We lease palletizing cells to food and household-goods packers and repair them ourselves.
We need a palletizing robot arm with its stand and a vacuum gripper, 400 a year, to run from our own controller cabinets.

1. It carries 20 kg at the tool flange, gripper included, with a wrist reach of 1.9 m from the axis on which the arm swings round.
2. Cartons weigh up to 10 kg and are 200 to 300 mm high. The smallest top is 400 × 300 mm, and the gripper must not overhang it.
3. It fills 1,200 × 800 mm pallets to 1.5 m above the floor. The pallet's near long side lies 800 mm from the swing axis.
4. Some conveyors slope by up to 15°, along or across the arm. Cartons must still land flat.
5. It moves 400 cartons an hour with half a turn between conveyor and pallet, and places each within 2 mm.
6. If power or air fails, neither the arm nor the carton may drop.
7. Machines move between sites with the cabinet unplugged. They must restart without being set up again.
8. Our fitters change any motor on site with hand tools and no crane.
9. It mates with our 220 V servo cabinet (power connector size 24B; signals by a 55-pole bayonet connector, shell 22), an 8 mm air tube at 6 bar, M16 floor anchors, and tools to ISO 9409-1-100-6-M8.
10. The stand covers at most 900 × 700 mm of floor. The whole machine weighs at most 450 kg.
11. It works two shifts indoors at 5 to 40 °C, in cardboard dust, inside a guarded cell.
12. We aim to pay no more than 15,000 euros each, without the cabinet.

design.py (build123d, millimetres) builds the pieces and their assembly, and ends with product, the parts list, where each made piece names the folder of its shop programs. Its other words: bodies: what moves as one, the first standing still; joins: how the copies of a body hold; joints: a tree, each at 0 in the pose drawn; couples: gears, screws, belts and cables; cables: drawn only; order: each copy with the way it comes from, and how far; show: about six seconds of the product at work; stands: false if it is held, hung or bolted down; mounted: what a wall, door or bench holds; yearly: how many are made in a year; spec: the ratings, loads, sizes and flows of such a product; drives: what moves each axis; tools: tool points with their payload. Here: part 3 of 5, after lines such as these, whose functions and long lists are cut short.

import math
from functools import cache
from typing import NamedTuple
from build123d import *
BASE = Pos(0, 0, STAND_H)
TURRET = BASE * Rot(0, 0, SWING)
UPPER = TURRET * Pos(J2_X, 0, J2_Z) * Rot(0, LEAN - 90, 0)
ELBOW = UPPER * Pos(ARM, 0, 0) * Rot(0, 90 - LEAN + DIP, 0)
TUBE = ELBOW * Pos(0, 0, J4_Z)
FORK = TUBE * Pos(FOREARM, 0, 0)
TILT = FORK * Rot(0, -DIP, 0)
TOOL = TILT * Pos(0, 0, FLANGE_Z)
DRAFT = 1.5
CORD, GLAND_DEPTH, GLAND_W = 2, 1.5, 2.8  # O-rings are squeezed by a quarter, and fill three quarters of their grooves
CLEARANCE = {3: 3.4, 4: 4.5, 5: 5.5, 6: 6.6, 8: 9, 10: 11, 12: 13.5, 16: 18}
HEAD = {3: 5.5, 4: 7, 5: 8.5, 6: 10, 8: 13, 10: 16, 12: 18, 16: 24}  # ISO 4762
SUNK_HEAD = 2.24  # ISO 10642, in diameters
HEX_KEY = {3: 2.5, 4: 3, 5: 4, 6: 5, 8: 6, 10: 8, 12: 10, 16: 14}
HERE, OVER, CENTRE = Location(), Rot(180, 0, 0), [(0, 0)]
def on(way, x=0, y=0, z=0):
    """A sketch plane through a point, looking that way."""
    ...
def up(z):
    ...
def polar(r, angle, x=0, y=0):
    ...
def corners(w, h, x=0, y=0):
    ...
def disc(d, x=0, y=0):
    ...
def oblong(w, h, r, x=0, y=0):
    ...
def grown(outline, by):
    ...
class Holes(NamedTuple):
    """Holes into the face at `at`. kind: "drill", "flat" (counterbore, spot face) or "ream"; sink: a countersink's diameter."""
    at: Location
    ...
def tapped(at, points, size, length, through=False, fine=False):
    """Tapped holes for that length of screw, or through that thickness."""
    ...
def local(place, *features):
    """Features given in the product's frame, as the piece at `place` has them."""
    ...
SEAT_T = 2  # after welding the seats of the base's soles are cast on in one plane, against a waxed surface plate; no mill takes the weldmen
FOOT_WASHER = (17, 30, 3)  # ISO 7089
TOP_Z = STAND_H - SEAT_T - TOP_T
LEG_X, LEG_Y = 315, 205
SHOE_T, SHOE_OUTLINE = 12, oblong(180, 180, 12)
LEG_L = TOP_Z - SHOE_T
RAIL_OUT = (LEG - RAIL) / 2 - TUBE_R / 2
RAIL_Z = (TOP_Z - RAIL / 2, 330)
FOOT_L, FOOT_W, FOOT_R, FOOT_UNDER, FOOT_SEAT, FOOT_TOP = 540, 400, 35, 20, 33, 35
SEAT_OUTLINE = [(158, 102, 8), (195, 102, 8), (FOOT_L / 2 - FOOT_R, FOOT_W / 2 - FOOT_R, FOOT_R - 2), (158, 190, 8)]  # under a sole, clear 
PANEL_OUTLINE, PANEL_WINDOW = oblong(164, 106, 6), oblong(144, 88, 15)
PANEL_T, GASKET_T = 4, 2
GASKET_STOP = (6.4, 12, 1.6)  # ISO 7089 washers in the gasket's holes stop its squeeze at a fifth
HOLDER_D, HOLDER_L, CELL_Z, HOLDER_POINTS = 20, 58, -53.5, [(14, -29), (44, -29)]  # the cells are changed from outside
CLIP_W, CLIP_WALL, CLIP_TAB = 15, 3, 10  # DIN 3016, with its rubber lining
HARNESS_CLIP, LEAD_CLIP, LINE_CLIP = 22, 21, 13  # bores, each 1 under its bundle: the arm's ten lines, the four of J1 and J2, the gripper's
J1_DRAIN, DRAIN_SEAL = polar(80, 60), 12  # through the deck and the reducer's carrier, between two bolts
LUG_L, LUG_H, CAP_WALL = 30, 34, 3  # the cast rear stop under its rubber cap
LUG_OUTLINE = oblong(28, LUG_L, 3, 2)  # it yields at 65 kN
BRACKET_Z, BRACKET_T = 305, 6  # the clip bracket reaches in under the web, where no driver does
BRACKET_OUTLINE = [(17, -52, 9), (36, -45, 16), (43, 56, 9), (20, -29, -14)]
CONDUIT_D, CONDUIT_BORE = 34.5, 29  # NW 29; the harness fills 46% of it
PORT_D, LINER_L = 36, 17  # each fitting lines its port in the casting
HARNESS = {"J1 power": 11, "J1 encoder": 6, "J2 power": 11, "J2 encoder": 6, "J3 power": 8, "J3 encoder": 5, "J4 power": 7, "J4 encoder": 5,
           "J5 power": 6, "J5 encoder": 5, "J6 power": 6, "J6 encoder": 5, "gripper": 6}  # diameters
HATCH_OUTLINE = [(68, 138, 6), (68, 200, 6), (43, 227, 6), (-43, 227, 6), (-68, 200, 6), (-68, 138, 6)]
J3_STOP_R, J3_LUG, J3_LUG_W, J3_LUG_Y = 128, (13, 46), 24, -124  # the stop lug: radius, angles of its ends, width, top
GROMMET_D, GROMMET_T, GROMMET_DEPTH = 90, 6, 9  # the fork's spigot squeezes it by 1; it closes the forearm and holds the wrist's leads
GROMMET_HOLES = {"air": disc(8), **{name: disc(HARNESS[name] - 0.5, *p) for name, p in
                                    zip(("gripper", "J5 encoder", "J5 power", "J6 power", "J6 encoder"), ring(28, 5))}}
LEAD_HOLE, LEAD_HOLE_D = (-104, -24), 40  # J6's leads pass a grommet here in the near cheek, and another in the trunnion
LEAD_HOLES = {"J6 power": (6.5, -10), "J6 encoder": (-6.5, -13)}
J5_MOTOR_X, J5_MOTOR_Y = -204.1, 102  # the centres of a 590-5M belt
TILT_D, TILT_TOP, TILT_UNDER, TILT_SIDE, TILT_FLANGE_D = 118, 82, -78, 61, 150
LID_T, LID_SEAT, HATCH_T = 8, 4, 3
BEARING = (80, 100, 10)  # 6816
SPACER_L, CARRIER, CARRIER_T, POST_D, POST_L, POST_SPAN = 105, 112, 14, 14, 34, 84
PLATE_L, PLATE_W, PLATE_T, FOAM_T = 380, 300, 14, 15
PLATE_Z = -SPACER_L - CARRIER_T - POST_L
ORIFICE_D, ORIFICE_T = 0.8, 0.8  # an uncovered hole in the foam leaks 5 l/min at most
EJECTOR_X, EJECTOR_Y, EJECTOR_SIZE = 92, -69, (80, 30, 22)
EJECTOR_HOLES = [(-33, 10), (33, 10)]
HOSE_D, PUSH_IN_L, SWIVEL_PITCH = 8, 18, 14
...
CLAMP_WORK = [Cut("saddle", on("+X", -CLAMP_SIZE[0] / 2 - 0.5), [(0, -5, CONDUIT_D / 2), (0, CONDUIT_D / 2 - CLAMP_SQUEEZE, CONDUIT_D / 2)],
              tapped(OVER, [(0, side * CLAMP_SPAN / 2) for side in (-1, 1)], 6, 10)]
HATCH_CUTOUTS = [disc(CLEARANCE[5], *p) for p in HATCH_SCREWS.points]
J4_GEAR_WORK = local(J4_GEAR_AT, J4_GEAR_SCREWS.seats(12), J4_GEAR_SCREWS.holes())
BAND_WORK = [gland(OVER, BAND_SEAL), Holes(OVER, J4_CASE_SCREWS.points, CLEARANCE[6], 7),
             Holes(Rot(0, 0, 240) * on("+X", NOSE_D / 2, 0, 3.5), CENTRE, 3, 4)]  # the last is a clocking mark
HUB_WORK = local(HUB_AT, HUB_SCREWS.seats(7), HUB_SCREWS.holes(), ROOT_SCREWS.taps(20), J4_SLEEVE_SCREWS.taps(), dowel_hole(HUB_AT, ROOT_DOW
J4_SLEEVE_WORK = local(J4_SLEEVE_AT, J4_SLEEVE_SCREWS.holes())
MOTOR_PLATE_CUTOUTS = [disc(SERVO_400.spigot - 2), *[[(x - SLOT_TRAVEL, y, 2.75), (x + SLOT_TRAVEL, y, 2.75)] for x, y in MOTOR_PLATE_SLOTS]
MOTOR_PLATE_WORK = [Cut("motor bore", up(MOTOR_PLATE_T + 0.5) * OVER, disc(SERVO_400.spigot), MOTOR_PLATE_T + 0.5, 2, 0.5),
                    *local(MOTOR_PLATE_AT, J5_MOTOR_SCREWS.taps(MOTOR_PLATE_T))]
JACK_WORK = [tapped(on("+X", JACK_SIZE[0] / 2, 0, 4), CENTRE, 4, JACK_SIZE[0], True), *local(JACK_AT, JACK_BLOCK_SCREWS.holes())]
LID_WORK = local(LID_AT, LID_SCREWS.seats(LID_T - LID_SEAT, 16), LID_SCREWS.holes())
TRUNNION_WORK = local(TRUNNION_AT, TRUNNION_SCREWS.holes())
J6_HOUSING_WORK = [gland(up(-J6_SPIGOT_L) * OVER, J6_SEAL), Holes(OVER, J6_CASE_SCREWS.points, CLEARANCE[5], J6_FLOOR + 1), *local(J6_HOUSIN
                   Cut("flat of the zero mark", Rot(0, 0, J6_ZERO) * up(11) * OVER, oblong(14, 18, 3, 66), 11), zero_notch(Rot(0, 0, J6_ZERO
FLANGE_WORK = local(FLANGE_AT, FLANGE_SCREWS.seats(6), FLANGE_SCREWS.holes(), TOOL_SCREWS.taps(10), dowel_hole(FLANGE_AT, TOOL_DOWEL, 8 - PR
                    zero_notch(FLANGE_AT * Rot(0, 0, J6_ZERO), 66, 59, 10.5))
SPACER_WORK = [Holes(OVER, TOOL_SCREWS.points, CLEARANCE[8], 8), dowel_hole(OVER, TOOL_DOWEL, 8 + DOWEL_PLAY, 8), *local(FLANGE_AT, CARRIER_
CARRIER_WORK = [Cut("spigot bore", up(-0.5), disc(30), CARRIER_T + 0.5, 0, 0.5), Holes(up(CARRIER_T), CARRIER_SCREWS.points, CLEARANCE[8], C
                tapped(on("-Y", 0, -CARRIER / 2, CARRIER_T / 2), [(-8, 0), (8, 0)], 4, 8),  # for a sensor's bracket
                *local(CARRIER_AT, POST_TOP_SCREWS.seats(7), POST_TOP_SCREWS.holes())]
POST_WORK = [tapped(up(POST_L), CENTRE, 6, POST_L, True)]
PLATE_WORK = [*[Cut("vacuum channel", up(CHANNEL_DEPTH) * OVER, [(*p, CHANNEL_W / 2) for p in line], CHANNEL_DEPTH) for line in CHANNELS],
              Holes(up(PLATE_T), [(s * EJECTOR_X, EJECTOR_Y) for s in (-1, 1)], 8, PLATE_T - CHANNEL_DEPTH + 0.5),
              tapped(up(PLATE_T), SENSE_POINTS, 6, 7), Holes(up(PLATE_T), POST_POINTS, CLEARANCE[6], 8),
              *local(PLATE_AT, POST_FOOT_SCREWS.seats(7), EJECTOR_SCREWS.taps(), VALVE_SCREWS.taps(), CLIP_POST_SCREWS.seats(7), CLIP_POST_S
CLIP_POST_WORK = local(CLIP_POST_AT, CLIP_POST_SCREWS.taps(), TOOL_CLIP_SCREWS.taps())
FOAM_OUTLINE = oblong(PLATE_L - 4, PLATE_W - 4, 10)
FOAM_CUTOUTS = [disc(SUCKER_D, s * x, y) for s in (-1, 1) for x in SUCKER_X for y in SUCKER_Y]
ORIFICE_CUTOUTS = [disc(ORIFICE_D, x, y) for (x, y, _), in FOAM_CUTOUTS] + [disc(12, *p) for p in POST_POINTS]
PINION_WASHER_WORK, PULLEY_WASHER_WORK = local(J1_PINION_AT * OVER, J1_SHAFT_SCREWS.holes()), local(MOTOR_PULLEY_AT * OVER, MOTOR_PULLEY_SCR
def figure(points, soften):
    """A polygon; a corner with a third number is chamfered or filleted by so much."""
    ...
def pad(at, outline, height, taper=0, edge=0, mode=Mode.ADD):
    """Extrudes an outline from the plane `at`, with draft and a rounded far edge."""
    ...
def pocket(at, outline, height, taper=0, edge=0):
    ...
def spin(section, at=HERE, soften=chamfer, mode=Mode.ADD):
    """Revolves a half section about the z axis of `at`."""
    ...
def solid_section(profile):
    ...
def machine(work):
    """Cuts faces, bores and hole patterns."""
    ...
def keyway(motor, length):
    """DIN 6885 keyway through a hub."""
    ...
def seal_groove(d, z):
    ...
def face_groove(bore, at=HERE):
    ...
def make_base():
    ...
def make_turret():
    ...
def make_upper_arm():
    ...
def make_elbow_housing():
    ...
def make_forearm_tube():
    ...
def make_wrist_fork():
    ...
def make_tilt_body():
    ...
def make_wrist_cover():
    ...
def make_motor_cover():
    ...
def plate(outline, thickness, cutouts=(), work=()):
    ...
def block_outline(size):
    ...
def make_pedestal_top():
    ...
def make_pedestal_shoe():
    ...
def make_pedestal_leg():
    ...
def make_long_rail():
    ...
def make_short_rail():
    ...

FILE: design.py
def make_connector_plate():
    return plate(PANEL_OUTLINE, PANEL_T, PANEL_CUTOUTS, PANEL_WORK)


def make_connector_gasket():
    return plate(PANEL_OUTLINE, GASKET_T, GASKET_CUTOUTS)


def make_battery_board():
    return plate(block_outline(BOARD_SIZE), BOARD_SIZE[2], [disc(3.2, *p) for p in BOARD_HOLES])


def make_rear_cover():
    return plate(HATCH_OUTLINE, HATCH_T, HATCH_CUTOUTS)


def make_tilt_lid():
    return plate(disc(TILT_D), LID_T, work=LID_WORK)


def make_clip_bracket():
    return plate(BRACKET_OUTLINE, BRACKET_T, BRACKET_CUTOUTS, BRACKET_WORK)


def buffer_block(size):
    with BuildPart() as block:
        Box(*size, align=(Align.CENTER, Align.CENTER, Align.MIN))
    return block.part


def make_j1_buffer():
    return buffer_block(J1_BUFFER)


def make_buffer():
    return buffer_block(STOP_PAD)


def make_j2_buffer():  # mitred, so that it lies along the hub and meets its stop squarely
    width, height, length = J2_BUFFER
    with BuildPart() as block:
        with BuildSketch():
            Trapezoid(length + width * math.tan(math.radians(J2_MITRE)), width, 90 - J2_MITRE)
        extrude(amount=height)
    return block.part


def make_j3_buffer():
    return buffer_block(J3_BUFFER)


def make_stop_cap():
    with BuildPart() as cap:
        pad(HERE, grown(LUG_OUTLINE, CAP_WALL), LUG_H + CAP_WALL, DRAFT, 2)
        pocket(up(-3), LUG_OUTLINE, LUG_H + 3, DRAFT, 1.5)
    return cap.part


def make_neck_grommet():  # a knife cut from each hole to the rim lets the leads in with their plugs on
    return plate(disc(GROMMET_D), GROMMET_T, GROMMET_HOLES.values())


def make_pinion_washer():
    return turned(PINION_WASHER, PINION_WASHER_WORK)


def make_pulley_washer():  # on the motor's pulley it is the belt's outer flange too
    return turned(PULLEY_WASHER, PULLEY_WASHER_WORK)


def make_motor_plate():
    return plate(MOTOR_PLATE_OUTLINE, MOTOR_PLATE_T, MOTOR_PLATE_CUTOUTS, MOTOR_PLATE_WORK)


def make_j1_stop_block():
    return plate(block_outline(J1_STOP_SIZE), J1_STOP_SIZE[2], work=J1_STOP_WORK)


def make_j2_stop_block():
    return plate(block_outline(J2_STOP_SIZE), J2_STOP_SIZE[2], work=J2_STOP_WORK)


def make_conduit_clamp():
    return plate(block_outline(CLAMP_SIZE), CLAMP_SIZE[2], work=CLAMP_WORK)


def make_jack_block():
    return plate(block_outline(JACK_SIZE), JACK_SIZE[2], work=JACK_WORK)


def make_clip_post():
    return plate(block_outline(CLIP_POST), CLIP_POST[2], work=CLIP_POST_WORK)


def make_tool_carrier():
    return plate(oblong(CARRIER, CARRIER, 5), CARRIER_T, work=CARRIER_WORK)


def make_orifice_sheet():
    return plate(FOAM_OUTLINE, ORIFICE_T, ORIFICE_CUTOUTS)


def make_foam_seal():
    return plate(FOAM_OUTLINE, FOAM_T, FOAM_CUTOUTS)


def make_vacuum_plate():
    return plate(oblong(PLATE_L, PLATE_W, 12), PLATE_T, work=PLATE_WORK)


# ================================================================ turned pieces
def turned(section, work=()):
    with BuildPart() as piece:
        spin(section)
        machine(work)
    return piece.part


def tooth_form(gear):
    """Involute teeth of 20 degrees, the first on +x."""
    pitch_r, pressure = gear.module * gear.teeth / 2, math.radians(20)
    base_r, root_r = pitch_r * math.cos(pressure), pitch_r - 1.25 * gear.module

    def half_angle(r):
        roll = math.acos(min(base_r / r, 1))
        return math.degrees((math.pi * gear.module / 2 - BACKLASH) / (2 * pitch_r) + math.tan(pressure) - pressure - math.tan(roll) + roll)

    radii = (root_r, pitch_r, gear.tip_r + 0.2)
    with BuildSketch(mode=Mode.PRIVATE) as form:
        with BuildLine():
            for k in range(gear.teeth):
                middle, following = 360 * k / gear.teeth, 360 * (k + 1) / gear.teeth
                rising, falling = ([polar(r, middle + side * half_angle(r)) for r in radii] for side in (-1, 1))
                ThreePointArc(*rising)
                Line(rising[2], falling[2])
                ThreePointArc(*falling)
                Line(falling[0], polar(root_r, following - half_angle(root_r)))
        make_face()
    return form.sketch


def spur_gear(section, gear, work=(), motor=None):
    with BuildPart() as wheel:
        spin(section)
        pad(up(-20), tooth_form(gear), 90, mode=Mode.INTERSECT)
        machine(work)
        if motor:
            keyway(motor, motor.shaft_l)
    return wheel.part


def groove_centre(teeth):
    return pulley_r(teeth) - GROOVE_DEPTH + GROOVE_D / 2


def pulley(section, teeth):
    with BuildSketch() as toothed:
        Circle(pulley_r(teeth))
        with PolarLocations(groove_centre(teeth), teeth):
            Circle(GROOVE_D / 2, mode=Mode.SUBTRACT)
        fillet(toothed.vertices(), TOOTH_TIP_R)
    with BuildPart() as wheel:
        spin(section)
        with BuildSketch():
            Circle(pulley_r(teeth) + 1)
            add(toothed.sketch, mode=Mode.SUBTRACT)
        extrude(amount=PULLEY_W, mode=Mode.SUBTRACT)
        keyway(SERVO_400, SERVO_400.shaft_l)
    return wheel.part


def make_j1_sleeve():
    return turned(J1_SLEEVE, J1_SLEEVE_WORK)


def make_j1_centre_gear():
    return spur_gear(J1_GEAR_BLANK, J1_GEAR, J1_GEAR_WORK)


def make_j1_pinion():
    return spur_gear(J1_PINION_BLANK, J1_PINION, motor=SERVO_3000)


def make_striker():
    return turned(STRIKER)


def make_j4_gear():
    return spur_gear(J4_GEAR_BLANK, J4_GEAR, J4_GEAR_WORK)


def make_j4_pinion():
    return spur_gear(J4_PINION_BLANK, J4_PINION, motor=SERVO_750)


def make_band():
    return turned(BAND, BAND_WORK)


def make_j4_hub():
    return turned(J4_HUB, HUB_WORK)


def make_j4_sleeve():
    return turned(J4_SLEEVE, J4_SLEEVE_WORK)


def make_motor_pulley():
    return pulley(MOTOR_PULLEY, MOTOR_TEETH)


def make_wrist_pulley():
    return pulley(WRIST_PULLEY, WRIST_TEETH)


def make_trunnion():
    return turned(TRUNNION, TRUNNION_WORK)


def make_j6_housing():
    return turned(J6_HOUSING, J6_HOUSING_WORK)


def make_tool_flange():  # its face has the recess, screws and dowel of ISO 9409-1-100-6-M8
    return turned(TOOL_FLANGE, FLANGE_WORK)


def make_tool_spacer():
    return turned(SPACER, SPACER_WORK)


def make_post():
    return turned(POST, POST_WORK)


# ================================================================ bought units and standard parts
def annulus(inner_d, outer_d, z0, z1, at=HERE, mode=Mode.ADD):
    spin([(inner_d / 2, z0), (outer_d / 2, z0), (outer_d / 2, z1), (inner_d / 2, z1)], at, mode=mode)


def hexagon(across_flats):
    with BuildSketch(mode=Mode.PRIVATE) as face:
        RegularPolygon(across_flats / 2, 6, major_radius=False)
    return face.sketch


def threaded(holes):
    """Cuts the tapped holes of a bought unit."""
    machine([h._replace(d=h.tap, depth=h.thread, kind="flat", tap=0) for h in holes])


@cache
def make_screw(size, length, sunk=False):
    r = size / 2
    head = [(r, r - SUNK_HEAD * r), (SUNK_HEAD * r, 0)] if sunk else [(r, 0), (HEAD[size] / 2, 0), (HEAD[size] / 2, size, size / 10)]
    with BuildPart() as screw:
        spin(solid_section([(r, -length, min(0.12 * size, 0.6)), *head]))
        pocket(up(-0.4 * size if sunk else 0.45 * size), hexagon(HEX_KEY[size - sunk]), size)
    return screw.part


def fitted(screws):
    return [place * make_screw(screws.size, screws.length, screws.sunk) for place in screws.places()]


def socket_w(motor):
    return 18 if motor.size > 80 else 12


def sockets(motor):
    """Where the power and the encoder lead meet a motor, z along the lead."""
    if motor.size > 100:
        return [on("+Y", 0, motor.size / 2 + 16, motor.length - 34), on("+Y", 0, 58, motor.length + 20)]
    half = socket_w(motor) / 2
    return [on("-Z", side * (half + 0.5), motor.size / 2 + half - 2, motor.length - 14) for side in (-1, 1)]

def make_motor(motor):
    """Stator, brake, encoder and sockets of a servo motor."""
    s, cap_d = motor.size, round(motor.size * 0.74)
    with BuildPart() as case:
        pad(HERE, oblong(s, s, s / 16), 2 * motor.flange)
        pad(up(2 * motor.flange), oblong(s - 4, s - 4, s / 16), motor.length - 2 * motor.flange, edge=1.5)
        for turn in range(0, 360, 90):
            side = Rot(0, 0, turn)
            notch = motor.circle / math.sqrt(8) - HEAD[motor.screw] / 2 - 2
            pocket(side * up(motor.flange), oblong(s, s, motor.screw, notch + s / 2, notch + s / 2), motor.length)
            for y in (-s / 5, s / 5):
                pocket(side * up(2 * motor.flange), oblong(8, s / 20, 1, s / 2, y), motor.length - 3 * motor.flange)
        pad(up(motor.length), disc(cap_d), motor.cap, edge=3)
        spin(solid_section([(spigot(motor.spigot), -motor.spigot_h, 0.4), (spigot(motor.spigot), 0)]))
        if motor.spigot_h > 3:
            seal_groove(motor.spigot, -2.2)
        if s > 100:
            pad(Pos(29, -52, motor.length - 1), disc(15), 9, 15)  # lifting eye
            with Locations(on("+Y", 29, -52, motor.length + 18)):
                Torus(11, 3)
            for at, (thread, nut, _) in zip(sockets(motor), (POWER_PLUG, LARGE_ENCODER_PLUG)):
                pad(at * up(-22), oblong(nut + 2, nut + 2, 3), 12)
                pad(at * up(-10), disc(thread), 10)
        else:
            w, (power, encoder) = socket_w(motor), sockets(motor)
            pad(power, oblong(w, w + 1, 1, 0, 0.5), SOCKET_L)
            pocket(power * up(2), oblong(w - 3, w - 5, 0.5, 0, 1), SOCKET_L)
            pocket(power * up(2), oblong(4.2, w - 3, 0.1), SOCKET_L)  # the latch's slot keys the plug
            pocket(power * on("-Y", z=4.5), oblong(5, 3, 0.1), w)  # window of the latch
            pad(encoder, oblong(w, w + 1, 1, 0, 0.5), SOCKET_L / 2)
            pad(encoder, disc(ENCODER_PLUG[0]), SOCKET_L)
        spin(solid_section([(motor.shaft / 2 + 3.03, -motor.spigot_h), (motor.shaft / 2 + 3.03, 19.9), (s / 4 + 0.5, 19.9), (s / 4 + 0.5, motor.length - 39.9),
                            (motor.shaft / 2 + 0.03, motor.length - 39.9), (motor.shaft / 2 + 0.03, motor.length + 1)]), mode=Mode.SUBTRACT)
        machine([motor.screws(HERE, 0).holes()])
    return case.part


def key_outline(motor):
    half = (motor.key_l - motor.key) / 2
    return [(-half, 0, motor.key / 2), (half, 0, motor.key / 2)]


def shaft_tap(motor, at=HERE):
    return tapped(at * OVER * up(motor.shaft_l), CENTRE, motor.tap, 14)


def make_rotor(motor):
    r = motor.shaft / 2
    with BuildPart() as rotor:
        spin(solid_section([(r - 0.01, -motor.shaft_l, 0.5), (r - 0.01, -motor.spigot_h - 1), (r + 3, -motor.spigot_h - 1), (r + 3, 20), (motor.size / 4, 20),
                            (motor.size / 4, motor.length - 40), (r, motor.length - 40), (r, motor.length)]))
        pocket(motor.key_place(), key_outline(motor), motor.key)
        threaded([shaft_tap(motor)])
    return rotor.part


def make_key(motor):  # DIN 6885 A
    return plate(key_outline(motor), motor.key)


def nut_l(thread):
    return 8 if thread > 8 else 5


def make_circular_plug(thread, nut, length):
    r, gland_r = thread / 2, round(thread / 3)
    with BuildPart() as plug:
        spin([(r, -nut_l(thread)), (nut / 2, -nut_l(thread), 0.5), (nut / 2, length / 5, 0.5), (r, length / 5), (r, length - 6, 0.5), (gland_r, length - 6),
              (gland_r, length, 0.3), (0, length), (0, 0), (r, 0)])
    return plug.part


@cache
def make_latching_plug(w):
    """The power plug of a small motor; its nose lies off centre, so it fits one way only"""
    side, top = w - 3.1, 1.55 - w / 2
    with BuildPart() as plug:
        pad(up(SOCKET_L), oblong(w - 1, w - 1, 1.5), LATCHED_L - SOCKET_L, edge=1)
        pad(up(2.5), oblong(side, side - 2, 0.6, 0, 1), SOCKET_L - 2.5)
        latch = [(top, 3.2), (top + 0.8, 3.2), (top + 0.8, SOCKET_L), (top, SOCKET_L), (top, 5.95), (top - 0.5, 5.95)]
        pad(on("+X", -2), figure(latch, chamfer), 4)
    return plug.part


def plugged(at, motor):
    return at * sockets(motor)[0] * make_latching_plug(socket_w(motor))


def bearing_band(reducer):
    """Where a reducer's main bearing lies along its axis."""
    return reducer.case_from + 4, reducer.case_from + 12


def make_reducer_case(reducer, clear=(), taps=(), depth=0):
    """The fixed part; the output reaches `depth` into it, or right through."""
    length = reducer.steps[-1][1]
    with BuildPart() as case:
        z = reducer.case_from
        for d, to in reducer.steps:
            spin(solid_section([(spigot(d), z), (spigot(d), to, 0.5)]))
            z = to
        annulus(0, reducer.output + 0.06, 0, depth + 0.5 if depth else length, mode=Mode.SUBTRACT)
        annulus(0, reducer.bore + 0.06, 0, length, mode=Mode.SUBTRACT)
        z0, z1 = bearing_band(reducer)
        annulus(0, reducer.output + 6.1, z0 - 0.05, z1 + 0.05, mode=Mode.SUBTRACT)
        if reducer.seal_z:
            seal_groove(seal_d(reducer), reducer.seal_z)
        else:
            face_groove(J6_CASE_SEAL, up(length) * OVER)
        machine(clear)
        threaded(taps)
    return case.part


def seal_d(reducer):
    return next(d for d, to in reducer.steps if to > reducer.seal_z)


def make_reducer_output(reducer, taps, depth=0, floor=0, drain=None):
    """The output with its main bearing; `floor` of it stays closed."""
    length = depth or reducer.steps[-1][1]
    with BuildPart() as output:
        spin(solid_section([(spigot(reducer.output), 0, 0.5), (spigot(reducer.output), length)]))
        annulus(0, reducer.output + 6, *bearing_band(reducer))
        annulus(0, (reducer.cup or reducer.bore) + 0.06, floor, length, mode=Mode.SUBTRACT)
        if reducer.face_seal:
            face_groove(reducer.face_seal)
        elif not depth:
            seal_groove(reducer.output, 2.2)
        if drain:
            pocket(HERE, disc(9, *drain), length)
            face_groove(DRAIN_SEAL, Pos(*drain))
        threaded(taps)
    return output.part


def make_hollow_input(section, taps):
    with BuildPart() as shaft:
        spin(section)
        threaded(taps)
    return shaft.part


def make_input_gear(reducer, motor, screws):
    """A reducer's input gear or wave generator, keyed on the motor's shaft."""
    end, r = motor.shaft_l + screws.grip, WAVE_HUB / 2 if reducer.cup else reducer.bore / 2 - 0.5
    nose = [(reducer.cup / 2, -end, 1), (reducer.cup / 2, WAVE_W - end, 0.5), (r, WAVE_W - end)] if reducer.cup else [(r, -end, 1)]
    with BuildPart() as gear:
        spin([(CLEARANCE[motor.tap] / 2, -end), *nose, (r, -motor.spigot_h - 1.5, 1), (motor.shaft / 2, -motor.spigot_h - 1.5, 0.5),
              (motor.shaft / 2, -motor.shaft_l), (CLEARANCE[motor.tap] / 2, -motor.shaft_l)])
        with Locations((0, 0, 1 - motor.shaft_l)):
            keyway(motor, motor.shaft_l)
    return gear.part


J5_INPUT_AT = FORK * on("-Y", y=J5_MOTOR_Y)  # its shaft end is that of the 400 W motor


def make_j5_input():
    with BuildPart() as shaft:
        spin(solid_section([(6.99, -SERVO_400.shaft_l, 0.5), (6.99, -13), (10, -13), (10, 0), (J5_REDUCER.cup / 2, 0), (J5_REDUCER.cup / 2, WAVE_W)]))
        pocket(SERVO_400.key_place(), key_outline(SERVO_400), SERVO_400.key)
        threaded([shaft_tap(SERVO_400)])
    return shaft.part


def make_ring(inner_d, outer_d, width):
    """A washer, a standoff or a lip seal."""
    return turned([(inner_d / 2, 0, 0.3), (outer_d / 2, 0, 0.3), (outer_d / 2, width, 0.3), (inner_d / 2, width, 0.3)])


def make_bearing_ring(inner_d, outer_d, track_d):
    """One ring of a deep-groove ball bearing; the row of balls is a rib on the inner ring"""
    with BuildPart() as bearing_ring:
        add(make_ring(inner_d, outer_d, BEARING[2]))
        if track_d > outer_d:
            annulus(inner_d, track_d, 3, BEARING[2] - 3)
        else:
            annulus(0, track_d, 2.97, BEARING[2] - 2.97, mode=Mode.SUBTRACT)
    return bearing_ring.part


def make_lip_seal(bore, seat_d, width):
    return make_ring(bore - LIP_UNDERSIZE, seat_d + SEAL_OVERSIZE, width)


def make_o_ring(bore):
    with BuildPart() as o_ring:
        Torus((bore + CORD) / 2, CORD / 2)
    return o_ring.part


def make_dowel(d, length):
    return turned(solid_section([(d / 2, 0, 0.6), (d / 2, length, 0.6)]))


def make_grease_plug():  # on its bonded seal
    with BuildPart() as plug:
        spin(solid_section([(5, -6.5, 0.6), (5, 0), (8, 0), (8, 1.5), (7, 1.5), (7, 4.5, 0.6)]))
        pocket(up(-0.5), hexagon(5), 6)
    return plug.part


def make_clip(bore):
    with BuildPart() as clip:
        reach = clip_ring(bore).position.Y
        pad(HERE, oblong(CLIP_W - 1, reach + 9, 3, 0, reach / 2 - 3.5), 2)
        annulus(bore, bore + 2 * CLIP_WALL, -CLIP_W / 2, CLIP_W / 2, clip_ring(bore))
        pocket(HERE, disc(CLEARANCE[6]), 2)
    return clip.part


def make_sleeve_bush():
    (r, _, _), lip = J1_SLEEVE[-1], 3
    return turned([(r - 1.5, -10, 0.5), (r + 0.1, -10, 0.8), (r + 0.1, 0), (r + lip, 0), (r + lip, lip, 1), (r - 1.5, lip, 2.5)])


def make_lead_grommet():  # its slits are left off
    r, lip = LEAD_HOLE_D / 2, 2
    with BuildPart() as grommet:
        spin(solid_section([(r + lip, -lip, 1.5), (r + lip, 0), (r, 0), (r, LEAD_GROMMET_T), (r + lip + 1, LEAD_GROMMET_T), (r + lip + 1, LEAD_GROMMET_T + lip, 1)]))
        for name, p in LEAD_HOLES.items():
            pocket(up(-lip), disc(HARNESS[name] - 0.5, *p), LEAD_GROMMET_T + 2 * lip)
    return grommet.part


def make_sole_seat():
    return plate(SEAT_OUTLINE, SEAT_T, [disc(CLEARANCE[16], x, y) for x, y in FOOT_SCREWS.points if x > 0 and y > 0])


def make_earth_lug():
    with BuildPart() as lug:
        pad(HERE, [(0, 0, 6), (18, 0, 2.5)], 1)
        annulus(4, 6, 12, 20, on("+X", z=3.2))
        pocket(HERE, disc(CLEARANCE[6]), 1)
    return lug.part


def make_belt():  # its 118 teeth are left off
    wheels = [(0, 0, pulley_r(WRIST_TEETH)), (J5_MOTOR_X, 0, pulley_r(MOTOR_TEETH))]
    return plate(grown(wheels, BELT_T), BELT_W, [wheels])


def make_conduit_fitting():
    with BuildPart() as fitting:
        bore, liner, seat = CONDUIT_BORE / 2, PORT_D / 2 - 0.3, CONDUIT_D / 2 + 0.25
        spin([(bore, -LINER_L, 2), (liner, -LINER_L, 0.5), (liner, 0), (35, 0), (35, 5, 1), (24, 5, 2), (23.5, 18, 1.5), (21, 18), (21, 30, 2), (seat, 30), (seat, 8), (bore, 8)])
        machine(local(TURRET_FITTING_AT, TURRET_FITTING_SCREWS.holes()))
    return fitting.part


def make_power_connector():
    with BuildPart() as housing:
        pad(HERE, oblong(140, 43, 4), 5)
        pad(up(5), oblong(120, 41, 4), 24, edge=1)
        pad(OVER, oblong(107, 33, 3), 14)
        pocket(up(17), oblong(109, 33, 3), 13)
        modules = [14.7 * (k - 2.5) for k in range(6)]
        contacts = {6: [(x, y) for x in modules[:3] for y in (-7, 7)], 4: [(modules[3], y) for y in (-9, 0, 9)],
                    2.5: [(modules[4] - 2 + 6.2 * i, 5.8 * j - 11.6) for i in range(4) for j in range(5)]}  # 70 A, 40 A, 16 A
        machine([*[Holes(up(17), points, d, 5, "flat") for d, points in contacts.items()], *local(POWER_AT, POWER_SCREWS.holes())])
        for x in (-36, 36):  # pins of the locking levers
            pad(on("-Y", x, 24, 18), disc(6), 48)
    return housing.part


def make_signal_connector():
    with BuildPart() as shell:
        pad(HERE, oblong(40, 40, 4), SIGNAL_SCREWS.grip)
        spin(solid_section([(15.5, -14, 0.5), (15.5, 1), (17.5, 1), (17.5, 16, 0.5)]))
        pocket(up(8), disc(31), 9)
        contacts = [(3.3 * (i + j / 2), 2.86 * j) for i in range(-4, 5) for j in range(-4, 5) if i * i + i * j + j * j <= 13]
        machine([Holes(up(8), contacts, 1, 4, "flat"), *local(SIGNAL_AT, SIGNAL_SCREWS.holes())])
        for angle in (90, 210, 330):  # bayonet pins
            pad(Rot(0, 0, angle) * on("+X", 17, 0, 12), disc(2.4), 1.8)
    return shell.part


def make_wrist_socket():
    with BuildPart() as socket:
        annulus(0, 14, -PUSH_IN_L, 0)
        pad(HERE, hexagon(17), 4)
        annulus(0, 12, 4, M12_L)
    return socket.part


def make_gripper_plug():
    return turned([(6, -8), (7.5, -8, 0.5), (7.5, 6, 0.5), (6, 6), (5, M12_PLUG_L, 1), (0, M12_PLUG_L), (0, 0), (6, 0)])


def make_air_union():
    with BuildPart() as union:
        annulus(0, 14, -18, 0)
        pad(HERE, hexagon(17), 6)
        annulus(0, 14, 6, 16)
        annulus(0, 8, -18, 16, mode=Mode.SUBTRACT)
    return union.part


def make_union_nut():
    return plate(hexagon(17), 4, [disc(14)])


def make_cell_holder():
    with BuildPart() as holder:
        spin([(0, -HOLDER_L), (9.2, -HOLDER_L, 1), (9.2, -12), (HOLDER_D / 2, -12), (HOLDER_D / 2, 0), (12, 0), (12, 3, 0.5), (8, 3), (8, -5), (7.4, -5),
              (7.4, CELL_Z), (0, CELL_Z)])
    return holder.part


def make_holder_nut():
    return plate(hexagon(24), 4, [disc(HOLDER_D)])


def make_holder_cap():
    with BuildPart() as cap:
        spin(solid_section([(8, -3, 0.5), (8, 3), (10, 3), (10, 11, 1)]))
        pocket(up(9), oblong(14, 2, 0.5), 2)
    return cap.part


def make_cell():
    return turned(solid_section([(7.25, 0, 0.5), (7.25, 49.5, 0.5), (2.7, 49.5), (2.7, 50.5)]))


def push_in(at):
    """A push-in fitting for 8 mm tube."""
    pad(at, hexagon(13), 6)
    annulus(8, 12, 6, 18, at)


def swivel_arms(angles):
    return [Rot(0, 0, angle) * on("+X", z=SWIVEL_PITCH * k) for k, angle in enumerate(angles, 1)]


def make_swivel(angles=(0,)):
    """A push-in fitting on an M6 stud, with one arm or two that swing round it."""
    top = SWIVEL_PITCH * (len(angles) + 0.5)
    with BuildPart() as swivel:
        spin(solid_section([(3, -5, 0.5), (3, 0), (6.5, 0), (6.5, top, 0.5)]))
        for at in swivel_arms(angles):
            annulus(0, 12, 0, PUSH_IN_L, at)
            spin(solid_section([(1.5, 0), (1.5, 8), (HOSE_D / 2, 8), (HOSE_D / 2, PUSH_IN_L)]), at, mode=Mode.SUBTRACT)
        annulus(0, 3.5, -5, top - 4, mode=Mode.SUBTRACT)
        pocket(up(top - 2.5), hexagon(5), 3)
    return swivel.part


EJECTOR_TAPS = [tapped(at, CENTRE, 6, 5) for at in EJECTOR_PORTS]


def make_ejector():
    with BuildPart() as ejector:
        pad(HERE, block_outline(EJECTOR_SIZE), EJECTOR_SIZE[2])
        threaded(EJECTOR_TAPS)
        spin(solid_section([(7, 0), (7, 20, 2)]), on("+Y", 10, EJECTOR_SIZE[1] / 2, 11))  # silencer
        face_groove(EJECTOR_SEAL)
        machine([Holes(OVER, CENTRE, 8, 12), Holes(up(EJECTOR_SIZE[2]), EJECTOR_HOLES, CLEARANCE[4], EJECTOR_SIZE[2])])
    return ejector.part


def make_valve():
    with BuildPart() as valve:
        pad(HERE, oblong(46, 54, 3), 4)
        pad(up(4), oblong(26, 52, 2), 46, edge=1)
        pad(up(50), oblong(30, 16, 2, 0, 2), 16, edge=1)
        for at in (VALVE_INLET, *VALVE_OUTLETS, *SWITCH_PORTS):
            push_in(at * Rot(0, 0, 30))
        annulus(0, 12, 0, M12_L, VALVE_SOCKET)
        machine(local(VALVE_AT, VALVE_SCREWS.holes()))
    return valve.part


# ---------------------------------------------------------------- tapped holes of the bought reducers, in their own frames
J1_CASE_TAPS, J1_CARRIER_TAPS = local(J1_AT, J1_CASE_SCREWS.taps(16)), local(J1_CARRIER_AT, J1_CARRIER_SCREWS.taps())
J1_INPUT_TAPS = local(J1_AT, J1_GEAR_SCREWS.taps())
J2_TAPS = local(J2_OUTPUT_AT, J2_OUTER_SCREWS.taps(), J2_INNER_SCREWS.taps())
J3_TAPS = local(J3_OUTPUT_AT, J3_OUTER_SCREWS.taps(), J3_INNER_SCREWS.taps())
J4_TAPS, J4_INPUT_TAPS = local(J4_AT, HUB_SCREWS.taps()), local(J4_AT, J4_GEAR_SCREWS.taps())
J5_TAPS, J6_TAPS = local(J5_OUTPUT_AT, J5_OUTPUT_SCREWS.taps()), local(J6_AT, FLANGE_SCREWS.taps())
J1_INPUT = [(32, 10), (J1_REDUCER.bore / 2, 10), (J1_REDUCER.bore / 2, 96.2), (spigot(J1_INPUT_D), 96.2), (spigot(J1_INPUT_D), 109, 0.5), (32, 109)]
J4_INPUT = [(21.5, 2), (spigot(64), 2), (spigot(64), 70, 0.5), (21.5, 70)]
LEGS = corners(2 * LEG_X, 2 * LEG_Y)
PLUGS = TURRET_PLUGS + ARM_PLUGS + ELBOW_PLUGS + BASE_PLUGS
GRIPPER_PLUGS_AT = [at * up(M12_L) for at in (WRIST_SOCKET_AT, VALVE_AT * VALVE_SOCKET)]
SEATS_AT = [BASE * turn * Rot(0, 0, angle) for turn in (up(-SEAT_T), OVER) for angle in (0, 180)]
LARGE_MOTORS_AT = (J1_MOTOR_AT, J2_MOTOR_AT)
SMALL_MOTORS = [(J3_MOTOR_AT, SERVO_1500), (J4_MOTOR_AT, SERVO_750), (J5_MOTOR_AT, SERVO_400), (J6_MOTOR_AT, SERVO_400)]
IN_GLAND = up(GLAND_DEPTH / 2)
RACE = (BEARING[0] + BEARING[1]) / 2

if __name__ == "__main__":
    shoe, leg, long_rail, short_rail = make_pedestal_shoe(), make_pedestal_leg(), make_long_rail(), make_short_rail()
    clamp, cover, post = make_conduit_clamp(), make_wrist_cover(), make_post()
    pinion_washer, pulley_washer, fitting, ejector = make_pinion_washer(), make_pulley_washer(), make_conduit_fitting(), make_ejector()
    wrist_motor, wrist_rotor, grease_plug = make_motor(SERVO_400), make_rotor(SERVO_400), make_grease_plug()
    large_motor, large_rotor = make_motor(SERVO_3000), make_rotor(SERVO_3000)
    bearings = (TURRET * up(J1_BEARING_Z), J5_BEARING_AT)
    assembly = Compound(children=[
        up(TOP_Z) * make_pedestal_top(),  # Pedestal top-1
        *[Pos(x, y) * shoe for x, y in LEGS],  # Pedestal shoe
        *[Pos(x, y, SHOE_T + LEG_L / 2) * leg for x, y in LEGS],  # Pedestal leg
        *[on("+X", 0, side * (LEG_Y + RAIL_OUT), z) * long_rail for z in RAIL_Z for side in (-1, 1)],  # Long rail
        *[on("-Y", side * (LEG_X + RAIL_OUT), 0, z) * short_rail for z in RAIL_Z for side in (-1, 1)],  # Short rail
        *[at * make_sole_seat() for at in SEATS_AT],  # Sole seat

        BASE * make_base(),  # Base-1
        *[BASE * Pos(*p, FOOT_SEAT) * make_ring(*FOOT_WASHER) for p in FOOT_SCREWS.points],  # Foot washer
        *fitted(FOOT_SCREWS),  # Foot screw
        *[BASE * Pos(x, y, -18) * make_dowel(8, 40) for x, y in BASE_DOWELS],  # Base dowel
        J1_SLEEVE_AT * make_j1_sleeve(),  # J1 sleeve-1
        *fitted(J1_SLEEVE_SCREWS),  # J1 sleeve screw
        J1_SLEEVE_AT * up(J1_SLEEVE[-1][1]) * make_sleeve_bush(),  # Sleeve bush-1
        J1_STOP_AT * make_j1_stop_block(),  # J1 stop block-1
        *fitted(J1_STOP_SCREWS),  # J1 stop screw
        *[J1_STOP_AT * on(way, 0, side * J1_STOP_SIZE[1] / 2, 41) * make_j1_buffer() for way, side in (("-Y", -1), ("+Y", 1))],  # J1 buffer
        GASKET_AT * make_connector_gasket(),  # Connector gasket-1
        *[GASKET_AT * Pos(*p) * make_ring(*GASKET_STOP) for p in PANEL_SCREWS.points],  # Gasket stop
        PANEL_AT * make_connector_plate(),  # Connector plate-1
        *fitted(PANEL_SCREWS),  # Connector plate screw
        POWER_AT * make_power_connector(),  # Power connector-1
        *fitted(POWER_SCREWS),  # Power connector screw
        SIGNAL_AT * make_signal_connector(),  # Signal connector-1
        *fitted(SIGNAL_SCREWS),  # Signal connector screw
        *[at * make_air_union() for at in (UNION_AT, WRIST_UNION_AT)],  # Air union
        UNION_AT * up(-PANEL_T - 4) * make_union_nut(),  # Union nut-1
        *[at * make_cell_holder() for at in HOLDERS_AT],  # Cell holder
        *[at * up(-PANEL_T - 4) * Rot(0, 0, 30) * make_holder_nut() for at in HOLDERS_AT],  # Holder nut
        *[at * up(CELL_Z) * make_cell() for at in HOLDERS_AT],  # Cell
        *[at * make_holder_cap() for at in HOLDERS_AT],  # Holder cap
        *[BOARD_AT * Pos(x, y, -STANDOFF_L) * make_ring(3, 4.2, STANDOFF_L) for x, y in BOARD_HOLES],  # Standoff
        BOARD_AT * make_battery_board(),  # Battery board-1
        *fitted(BOARD_SCREWS),  # Board screw
        *fitted(EARTH_SCREWS),  # Earth screw
        EARTH_LUG_AT * make_earth_lug(),  # Earth lug-1
        *fitted(EARTH_LUG_SCREWS),  # Earth lug screw
        *[at * make_clip(HARNESS_CLIP) for at in HARNESS_CLIPS_AT],  # Harness clip
        *[at * make_clip(LEAD_CLIP) for at in LEAD_CLIPS_AT],  # Lead clip
        *fitted(CLIP_SCREWS),  # Harness clip screw
        BRACKET_AT * make_clip_bracket(),  # Clip bracket-1
        *fitted(BRACKET_SCREWS),  # Clip bracket screw
        *fitted(TURRET_CLIP_SCREWS),  # Turret clip screw
        *fitted(ELBOW_CLIP_SCREWS),  # Elbow clip screw

        J1_CARRIER_AT * make_reducer_output(J1_REDUCER, J1_CARRIER_TAPS, drain=J1_DRAIN),  # J1 reducer carrier-1
        J1_CARRIER_AT * Pos(*J1_DRAIN) * IN_GLAND * make_o_ring(DRAIN_SEAL),  # J1 drain O-ring-1
        J1_CARRIER_AT * up(2.2) * make_o_ring(groove_root(J1_REDUCER.output)),  # J1 carrier O-ring-1
        *fitted(J1_CARRIER_SCREWS),  # J1 carrier screw
        J1_AT * make_reducer_case(J1_REDUCER, local(J1_AT, J1_UNDER_SCREWS.holes()), J1_CASE_TAPS),  # J1 reducer case-1
        J1_AT * up(J1_REDUCER.seal_z) * make_o_ring(groove_root(seal_d(J1_REDUCER))),  # J1 case O-ring-1
        *fitted(J1_CASE_SCREWS),  # J1 case screw
        *fitted(J1_UNDER_SCREWS),  # J1 under screw
        J1_AT * make_hollow_input(J1_INPUT, J1_INPUT_TAPS),  # J1 reducer input-1
        J1_GEAR_AT * make_j1_centre_gear(),  # J1 centre gear-1
        *fitted(J1_GEAR_SCREWS),  # J1 gear screw
        *[at * make_bearing_ring(BEARING[0], RACE - 0.05, RACE + 3) for at in bearings],  # Bearing inner ring
        *[at * make_bearing_ring(RACE, BEARING[1], RACE + 3.05) for at in bearings],  # Bearing outer ring
        *[at * make_lip_seal(*J1_LIP_SEAL) for at in (TURRET * up(J1_SEAL_Z), J1_CARRIER_AT)],  # J1 lip seal
        TURRET * make_turret(),  # Turret-1
        *[at * grease_plug for at, wall in PLUGS],  # Grease plug
        STRIKER_AT * make_striker(),  # Striker-1
        *fitted(STRIKER_SCREWS),  # Striker screw
        J1_MOTOR_AT * large_motor,  # Large motor-1
        J1_MOTOR_AT * up(-2.2) * make_o_ring(groove_root(SERVO_3000.spigot)),  # Large motor O-ring-1
        *fitted(J1_MOTOR_SCREWS),  # J1 motor screw
        J1_ROTOR_AT * large_rotor,  # Large rotor-1
        J1_ROTOR_AT * SERVO_3000.key_place() * make_key(SERVO_3000),  # Large key-1
        J1_PINION_AT * make_j1_pinion(),  # J1 pinion-1
        *[at * OVER * pinion_washer for at in (J1_PINION_AT, J4_PINION_AT)],  # Pinion washer
        *fitted(J1_SHAFT_SCREWS),  # J1 shaft screw

        J2_AT * make_reducer_case(J2_REDUCER, local(J2_AT, J2_CASE_SCREWS.holes())),  # J2 reducer case-1
        J2_AT * up(J2_REDUCER.seal_z) * make_o_ring(groove_root(seal_d(J2_REDUCER))),  # J2 case O-ring-1
        *fitted(J2_CASE_SCREWS),  # J2 case screw
        J2_OUTPUT_AT * make_reducer_output(J2_REDUCER, J2_TAPS),  # J2 reducer output-1
        J2_OUTPUT_AT * IN_GLAND * make_o_ring(J2_REDUCER.face_seal),  # J2 output O-ring-1
        J2_MOTOR_AT * large_motor,  # Large motor-2
        J2_MOTOR_AT * up(-2.2) * make_o_ring(groove_root(SERVO_3000.spigot)),  # Large motor O-ring-2
        *fitted(J2_MOTOR_SCREWS),  # J2 motor screw
        *[at * sockets(SERVO_3000)[0] * make_circular_plug(*POWER_PLUG) for at in LARGE_MOTORS_AT],  # Motor plug
        *[at * sockets(SERVO_3000)[1] * make_circular_plug(*LARGE_ENCODER_PLUG) for at in LARGE_MOTORS_AT],  # Large encoder plug
        J2_MOTOR_AT * large_rotor,  # Large rotor-2
        J2_MOTOR_AT * SERVO_3000.key_place() * make_key(SERVO_3000),  # Large key-2
        J2_MOTOR_AT * make_input_gear(J2_REDUCER, SERVO_3000, J2_SHAFT_SCREWS),  # J2 input gear-1
        *fitted(J2_SHAFT_SCREWS),  # J2 shaft screw
        J2_STOP_AT * make_j2_stop_block(),  # J2 stop block-1

        J2_STOP_AT * on("+Y", 0, J2_STOP_SIZE[1] / 2, J2_STOP_SIZE[2] - STOP_PAD[1] / 2) * make_buffer(),  # Buffer-1
        *fitted(FRONT_STOP_SCREWS),  # Front stop screw
        CAP_AT * make_stop_cap(),  # Stop cap-1
        *[at * fitting for at in (TURRET_FITTING_AT, ELBOW_FITTING_AT)],  # Conduit fitting
        *fitted(TURRET_FITTING_SCREWS),  # Turret fitting screw

        UPPER * make_upper_arm(),  # Upper arm-1
        *fitted(J2_OUTER_SCREWS),  # J2 outer screw
        *fitted(J2_INNER_SCREWS),  # J2 inner screw
        *fitted(J3_OUTER_SCREWS),  # J3 outer screw
        *fitted(J3_INNER_SCREWS),  # J3 inner screw
        *[j2_buffer_place(lug) * make_j2_buffer() for lug in ARM_LUGS],  # J2 buffer
        *[on_lug(lug, J3_STOP_R, J3_BUFFER) * make_j3_buffer() for lug in J3_FACES],  # J3 buffer
        *[at * clamp for at in CLAMPS_AT],  # Conduit clamp
        *fitted(CLAMP_SCREWS),  # Clamp screw

        J3_OUTPUT_AT * make_reducer_output(J3_REDUCER, J3_TAPS),  # J3 reducer output-1
        J3_OUTPUT_AT * IN_GLAND * make_o_ring(J3_REDUCER.face_seal),  # J3 output O-ring-1
        J3_AT * make_reducer_case(J3_REDUCER, local(J3_AT, J3_CASE_SCREWS.holes())),  # J3 reducer case-1
        J3_AT * up(J3_REDUCER.seal_z) * make_o_ring(groove_root(seal_d(J3_REDUCER))),  # J3 case O-ring-1
        *fitted(J3_CASE_SCREWS),  # J3 case screw
        ELBOW * make_elbow_housing(),  # Elbow housing-1
        *fitted(ELBOW_FITTING_SCREWS),  # Elbow fitting screw
        *fitted(BLANKING_SCREWS),  # Blanking screw
        J3_MOTOR_AT * make_motor(SERVO_1500),  # J3 motor-1
        J3_MOTOR_AT * up(-2.2) * make_o_ring(groove_root(SERVO_1500.spigot)),  # J3 motor O-ring-1
        *fitted(J3_MOTOR_SCREWS),  # J3 motor screw
        plugged(*SMALL_MOTORS[0]),  # J3 plug-1
        J3_MOTOR_AT * make_rotor(SERVO_1500),  # J3 rotor-1
        J3_MOTOR_AT * SERVO_1500.key_place() * make_key(SERVO_1500),  # J3 key-1
        J3_MOTOR_AT * make_input_gear(J3_REDUCER, SERVO_1500, J3_SHAFT_SCREWS),  # J3 input gear-1
        *fitted(J3_SHAFT_SCREWS),  # J3 shaft screw
        POD_COVER_AT * make_motor_cover(),  # Motor cover-1
        *fitted(POD_SCREWS),  # Motor cover screw
        HATCH_AT * make_rear_cover(),  # Rear cover-1
        *fitted(HATCH_SCREWS),  # Rear cover screw

        J4_MOTOR_AT * make_motor(SERVO_750),  # J4 motor-1
        J4_MOTOR_AT * up(-2.2) * make_o_ring(groove_root(SERVO_750.spigot)),  # J4 motor O-ring-1
        *fitted(J4_MOTOR_SCREWS),  # J4 motor screw
        J4_ROTOR_AT * make_rotor(SERVO_750),  # J4 rotor-1
        J4_ROTOR_AT * SERVO_750.key_place() * make_key(SERVO_750),  # J4 key-1
        J4_PINION_AT * make_j4_pinion(),  # J4 pinion-1
        *fitted(J4_SHAFT_SCREWS),  # J4 shaft screw
        J4_GEAR_AT * make_j4_gear(),  # J4 gear-1
        *fitted(J4_GEAR_SCREWS),  # J4 gear screw
        J4_SEAL_AT * make_lip_seal(*J4_LIP_SEAL),  # J4 lip seal-1
        BAND_AT * make_band(),  # Band-1
        BAND_AT * IN_GLAND * make_o_ring(BAND_SEAL),  # Band O-ring-1
        J4_AT * make_reducer_case(J4_REDUCER, local(J4_AT, J4_CASE_SCREWS.holes()), depth=40),  # J4 reducer case-1
        J4_AT * up(J4_REDUCER.seal_z) * make_o_ring(groove_root(seal_d(J4_REDUCER))),  # J4 case O-ring-1
        *fitted(J4_CASE_SCREWS),  # J4 case screw
        J4_AT * make_hollow_input(J4_INPUT, J4_INPUT_TAPS),  # J4 wave generator-1
        J4_AT * make_reducer_output(J4_REDUCER, J4_TAPS, depth=40),  # J4 reducer output-1
        J4_AT * IN_GLAND * make_o_ring(J4_REDUCER.face_seal),  # J4 output O-ring-1
        J4_SLEEVE_AT * up(4 + GLAND_W / 2) * make_o_ring(J4_LIP_SEAL[0]),  # J4 sleeve O-ring-1
        HUB_AT * make_j4_hub(),  # J4 hub-1
        *fitted(HUB_SCREWS),  # J4 hub screw
        J4_SLEEVE_AT * make_j4_sleeve(),  # J4 sleeve-1
        *fitted(J4_SLEEVE_SCREWS),  # J4 sleeve screw
        TUBE * make_forearm_tube(),  # Forearm tube-1
        GROMMET_AT * make_neck_grommet(),  # Neck grommet-1
        *fitted(ROOT_SCREWS),  # Root screw
        *fitted(NECK_SCREWS),  # Neck screw
        *[at * Pos(*point, -8) * make_dowel(6, 16) for at, (point,) in ((HUB_AT, ROOT_DOWEL), (NECK_AT, NECK_DOWEL))],  # Forearm dowel

        FORK * make_wrist_fork(),  # Wrist fork-1
        J5_AT * make_reducer_case(J5_REDUCER, local(J5_AT, J5_CASE_SCREWS.holes()), depth=54),  # J5 reducer case-1
        J5_AT * up(J5_REDUCER.seal_z) * make_o_ring(groove_root(seal_d(J5_REDUCER))),  # J5 case O-ring-1
        *fitted(J5_CASE_SCREWS),  # J5 case screw
        J5_OUTPUT_AT * make_reducer_output(J5_REDUCER, J5_TAPS, depth=54, floor=18),  # J5 reducer output-1
        *fitted(J5_OUTPUT_SCREWS),  # J5 output screw
        J5_INPUT_AT * make_j5_input(),  # J5 wave generator-1
        MOTOR_PLATE_AT * make_motor_plate(),  # Motor plate-1
        *fitted(MOTOR_PLATE_SCREWS),  # Motor plate screw
        JACK_AT * make_jack_block(),  # Jack block-1
        *fitted(JACK_BLOCK_SCREWS),  # Jack block screw
        JACK_SCREW_AT * make_screw(4, JACK_SCREW_L),  # Jack screw-1
        *[at * wrist_motor for at in (J5_MOTOR_AT, J6_MOTOR_AT)],  # Wrist motor
        *[at * wrist_rotor for at in (J5_MOTOR_AT, J6_MOTOR_AT)],  # Wrist rotor
        *[at * SERVO_400.key_place() * make_key(SERVO_400) for at in (J5_MOTOR_AT, J6_MOTOR_AT, J5_INPUT_AT)],  # Wrist key
        *[plugged(at, motor) for at, motor in SMALL_MOTORS[1:]],  # Small plug
        *[at * sockets(motor)[1] * up(SOCKET_L) * make_circular_plug(*ENCODER_PLUG) for at, motor in SMALL_MOTORS],  # Encoder plug
        *fitted(J5_MOTOR_SCREWS),  # J5 motor screw
        MOTOR_PULLEY_AT * make_motor_pulley(),  # Motor pulley-1
        WRIST_PULLEY_AT * make_wrist_pulley(),  # Wrist pulley-1
        *[at * OVER * pulley_washer for at in (MOTOR_PULLEY_AT, WRIST_PULLEY_AT)],  # Pulley washer
        *fitted(MOTOR_PULLEY_SCREWS),  # Motor pulley screw
        *fitted(WRIST_PULLEY_SCREWS),  # Wrist pulley screw
        WRIST_PULLEY_AT * up(1) * make_belt(),  # Belt-1
        *[at * cover for at in COVERS_AT],  # Wrist cover
        *fitted(NEAR_COVER_SCREWS),  # Near cover screw
        *fitted(FAR_COVER_SCREWS),  # Far cover screw
        WRIST_SOCKET_AT * make_wrist_socket(),  # Wrist socket-1
        *[at * make_gripper_plug() for at in GRIPPER_PLUGS_AT],  # Gripper plug
        *[at * make_clip(LINE_CLIP) for at in LINE_CLIPS_AT],  # Line clip
        *fitted(FORK_CLIP_SCREWS),  # Fork clip screw

        TILT * make_tilt_body(),  # Tilt body-1
        TRUNNION_AT * make_trunnion(),  # Trunnion-1
        *fitted(TRUNNION_SCREWS),  # Trunnion screw
        *[at * make_lead_grommet() for at in LEAD_GROMMETS_AT],  # Lead grommet
        LID_AT * make_tilt_lid(),  # Tilt lid-1
        *fitted(LID_SCREWS),  # Lid screw
        J6_HOUSING_AT * make_j6_housing(),  # J6 housing-1
        J6_MOTOR_AT * OVER * IN_GLAND * make_o_ring(J6_SEAL),  # J6 O-ring-1
        J6_AT * up(J6_REDUCER.steps[-1][1]) * OVER * IN_GLAND * make_o_ring(J6_CASE_SEAL),  # J6 case O-ring-1
        *fitted(J6_MOTOR_SCREWS),  # J6 motor screw
        J6_MOTOR_AT * make_input_gear(J6_REDUCER, SERVO_400, J6_SHAFT_SCREWS),  # J6 wave generator-1
        *fitted(J6_SHAFT_SCREWS),  # J6 shaft screw
        J6_AT * make_reducer_case(J6_REDUCER, local(J6_AT, J6_CASE_SCREWS.holes()), depth=44),  # J6 reducer case-1
        *fitted(J6_CASE_SCREWS),  # J6 case screw
        J6_AT * make_reducer_output(J6_REDUCER, J6_TAPS, depth=44, floor=16),  # J6 reducer output-1
        FLANGE_AT * make_tool_flange(),  # Tool flange-1
        *fitted(FLANGE_SCREWS),  # Flange screw

        FLANGE_AT * make_tool_spacer(),  # Tool spacer-1
        *fitted(TOOL_SCREWS),  # Tool screw
        FLANGE_AT * Pos(*TOOL_DOWEL[0], -9) * make_dowel(8, 16),  # Tool dowel-1
        CARRIER_AT * make_tool_carrier(),  # Tool carrier-1
        *fitted(CARRIER_SCREWS),  # Carrier screw
        *[TOOL * Pos(x, y, PLATE_Z) * post for x, y in POST_POINTS],  # Post
        *fitted(POST_TOP_SCREWS),  # Post top screw
        *fitted(POST_FOOT_SCREWS),  # Post foot screw
        PLATE_AT * make_vacuum_plate(),  # Vacuum plate-1
        PLATE_AT * up(-ORIFICE_T) * make_orifice_sheet(),  # Orifice sheet-1
        PLATE_AT * up(-ORIFICE_T - FOAM_T) * make_foam_seal(),  # Foam seal-1
        *[at * ejector for at in EJECTORS_AT],  # Ejector
        *[at * IN_GLAND * make_o_ring(EJECTOR_SEAL) for at in EJECTORS_AT],  # Ejector O-ring
        *fitted(EJECTOR_SCREWS),  # Ejector screw
        VALVE_AT * make_valve(),  # Valve-1
        *fitted(VALVE_SCREWS),  # Valve screw
        CLIP_POST_AT * make_clip_post(),  # Clip post-1
        *fitted(CLIP_POST_SCREWS),  # Clip post screw
        *[at * make_swivel() for at in ELBOWS_AT + SENSE_AT],  # Swivel elbow
        *[at * make_swivel(TWIN_ANGLES) for at in TWINS_AT],  # Twin elbow
        *fitted(TOOL_CLIP_SCREWS),  # Tool clip screw
    ])

# ================================================================ the product
RED, BLACK, GREY, DARK = "#c8231b paint", "#1c1c1f paint", "#55585e paint", "#2e3033 paint"
STEEL, ALLOY, CAST_ALLOY, GEAR_STEEL = "mild steel S235", "aluminium 6061-T6", "aluminium A356", "case-hardening steel 16MnCr5"
BUFFER_STOCK = ("TPU", "#a8874f rubber")
MADE = {  # the irons are EN-GJL-250 and EN-GJS-500-7; A356 is aged to T6 before machining
    "Pedestal top": (STEEL, BLACK), "Pedestal shoe": (STEEL, BLACK), "Pedestal leg": (STEEL, BLACK), "Long rail": (STEEL, BLACK), "Short rail": (STEEL, BLACK),
    "Base": ("cast iron", BLACK), "J1 sleeve": ("steel C45", "blackened steel"), "J1 stop block": ("steel C45", "blackened steel"), "Buffer": BUFFER_STOCK,
    "Connector gasket": ("rubber NBR", "black rubber"), "Connector plate": (STEEL, BLACK), "Battery board": ("FR4", "green plastic"),
    "Turret": ("ductile iron", RED), "J1 centre gear": (GEAR_STEEL, "steel"), "J1 pinion": (GEAR_STEEL, "steel"), "Pinion washer": ("steel C45", "blackened steel"),
    "Striker": ("alloy steel 42CrMo4", "blackened steel"), "J2 stop block": ("steel C45", "blackened steel"), "Upper arm": ("ductile iron", RED),
    "Conduit clamp": (ALLOY, "aluminium"), "Elbow housing": (CAST_ALLOY, RED), "Motor cover": (CAST_ALLOY, DARK), "Rear cover": (STEEL, DARK),
    "J4 pinion": (GEAR_STEEL, "steel"), "J4 gear": (GEAR_STEEL, "steel"), "Band": (ALLOY, BLACK), "J4 hub": ("aluminium 7075-T6", "aluminium"),
    "J4 sleeve": ("steel C45", "blackened steel"), "Forearm tube": (CAST_ALLOY, RED), "Wrist fork": (CAST_ALLOY, RED), "Motor plate": (STEEL, "zinc steel"),
    "Jack block": ("steel C45", "blackened steel"), "Motor pulley": (ALLOY, "aluminium"), "Wrist pulley": (ALLOY, "aluminium"), "Pulley washer": ("steel C45", "zinc steel"),
    "Wrist cover": (CAST_ALLOY, GREY), "Tilt body": (CAST_ALLOY, RED), "Trunnion": ("steel C45", "blackened steel"), "Tilt lid": (ALLOY, GREY),
    "J6 housing": (ALLOY, BLACK), "Tool flange": ("steel C45", "zinc steel"), "Tool spacer": (ALLOY, "aluminium"), "Tool carrier": (ALLOY, "aluminium"),
    "Post": (ALLOY, "aluminium"), "Vacuum plate": (ALLOY, "aluminium"), "Foam seal": ("foam", "#26262b rubber"),
    "Stop cap": ("rubber NBR", "#8a6a3c rubber"), "Neck grommet": ("rubber NBR", "black rubber"), "J1 buffer": BUFFER_STOCK, "J3 buffer": BUFFER_STOCK,
    "Orifice sheet": ("aluminium 5052-H32", "aluminium"), "J2 buffer": ("TPU", "black rubber"), "Clip bracket": (STEEL, "zinc steel"),
    "Clip post": (ALLOY, "aluminium")}
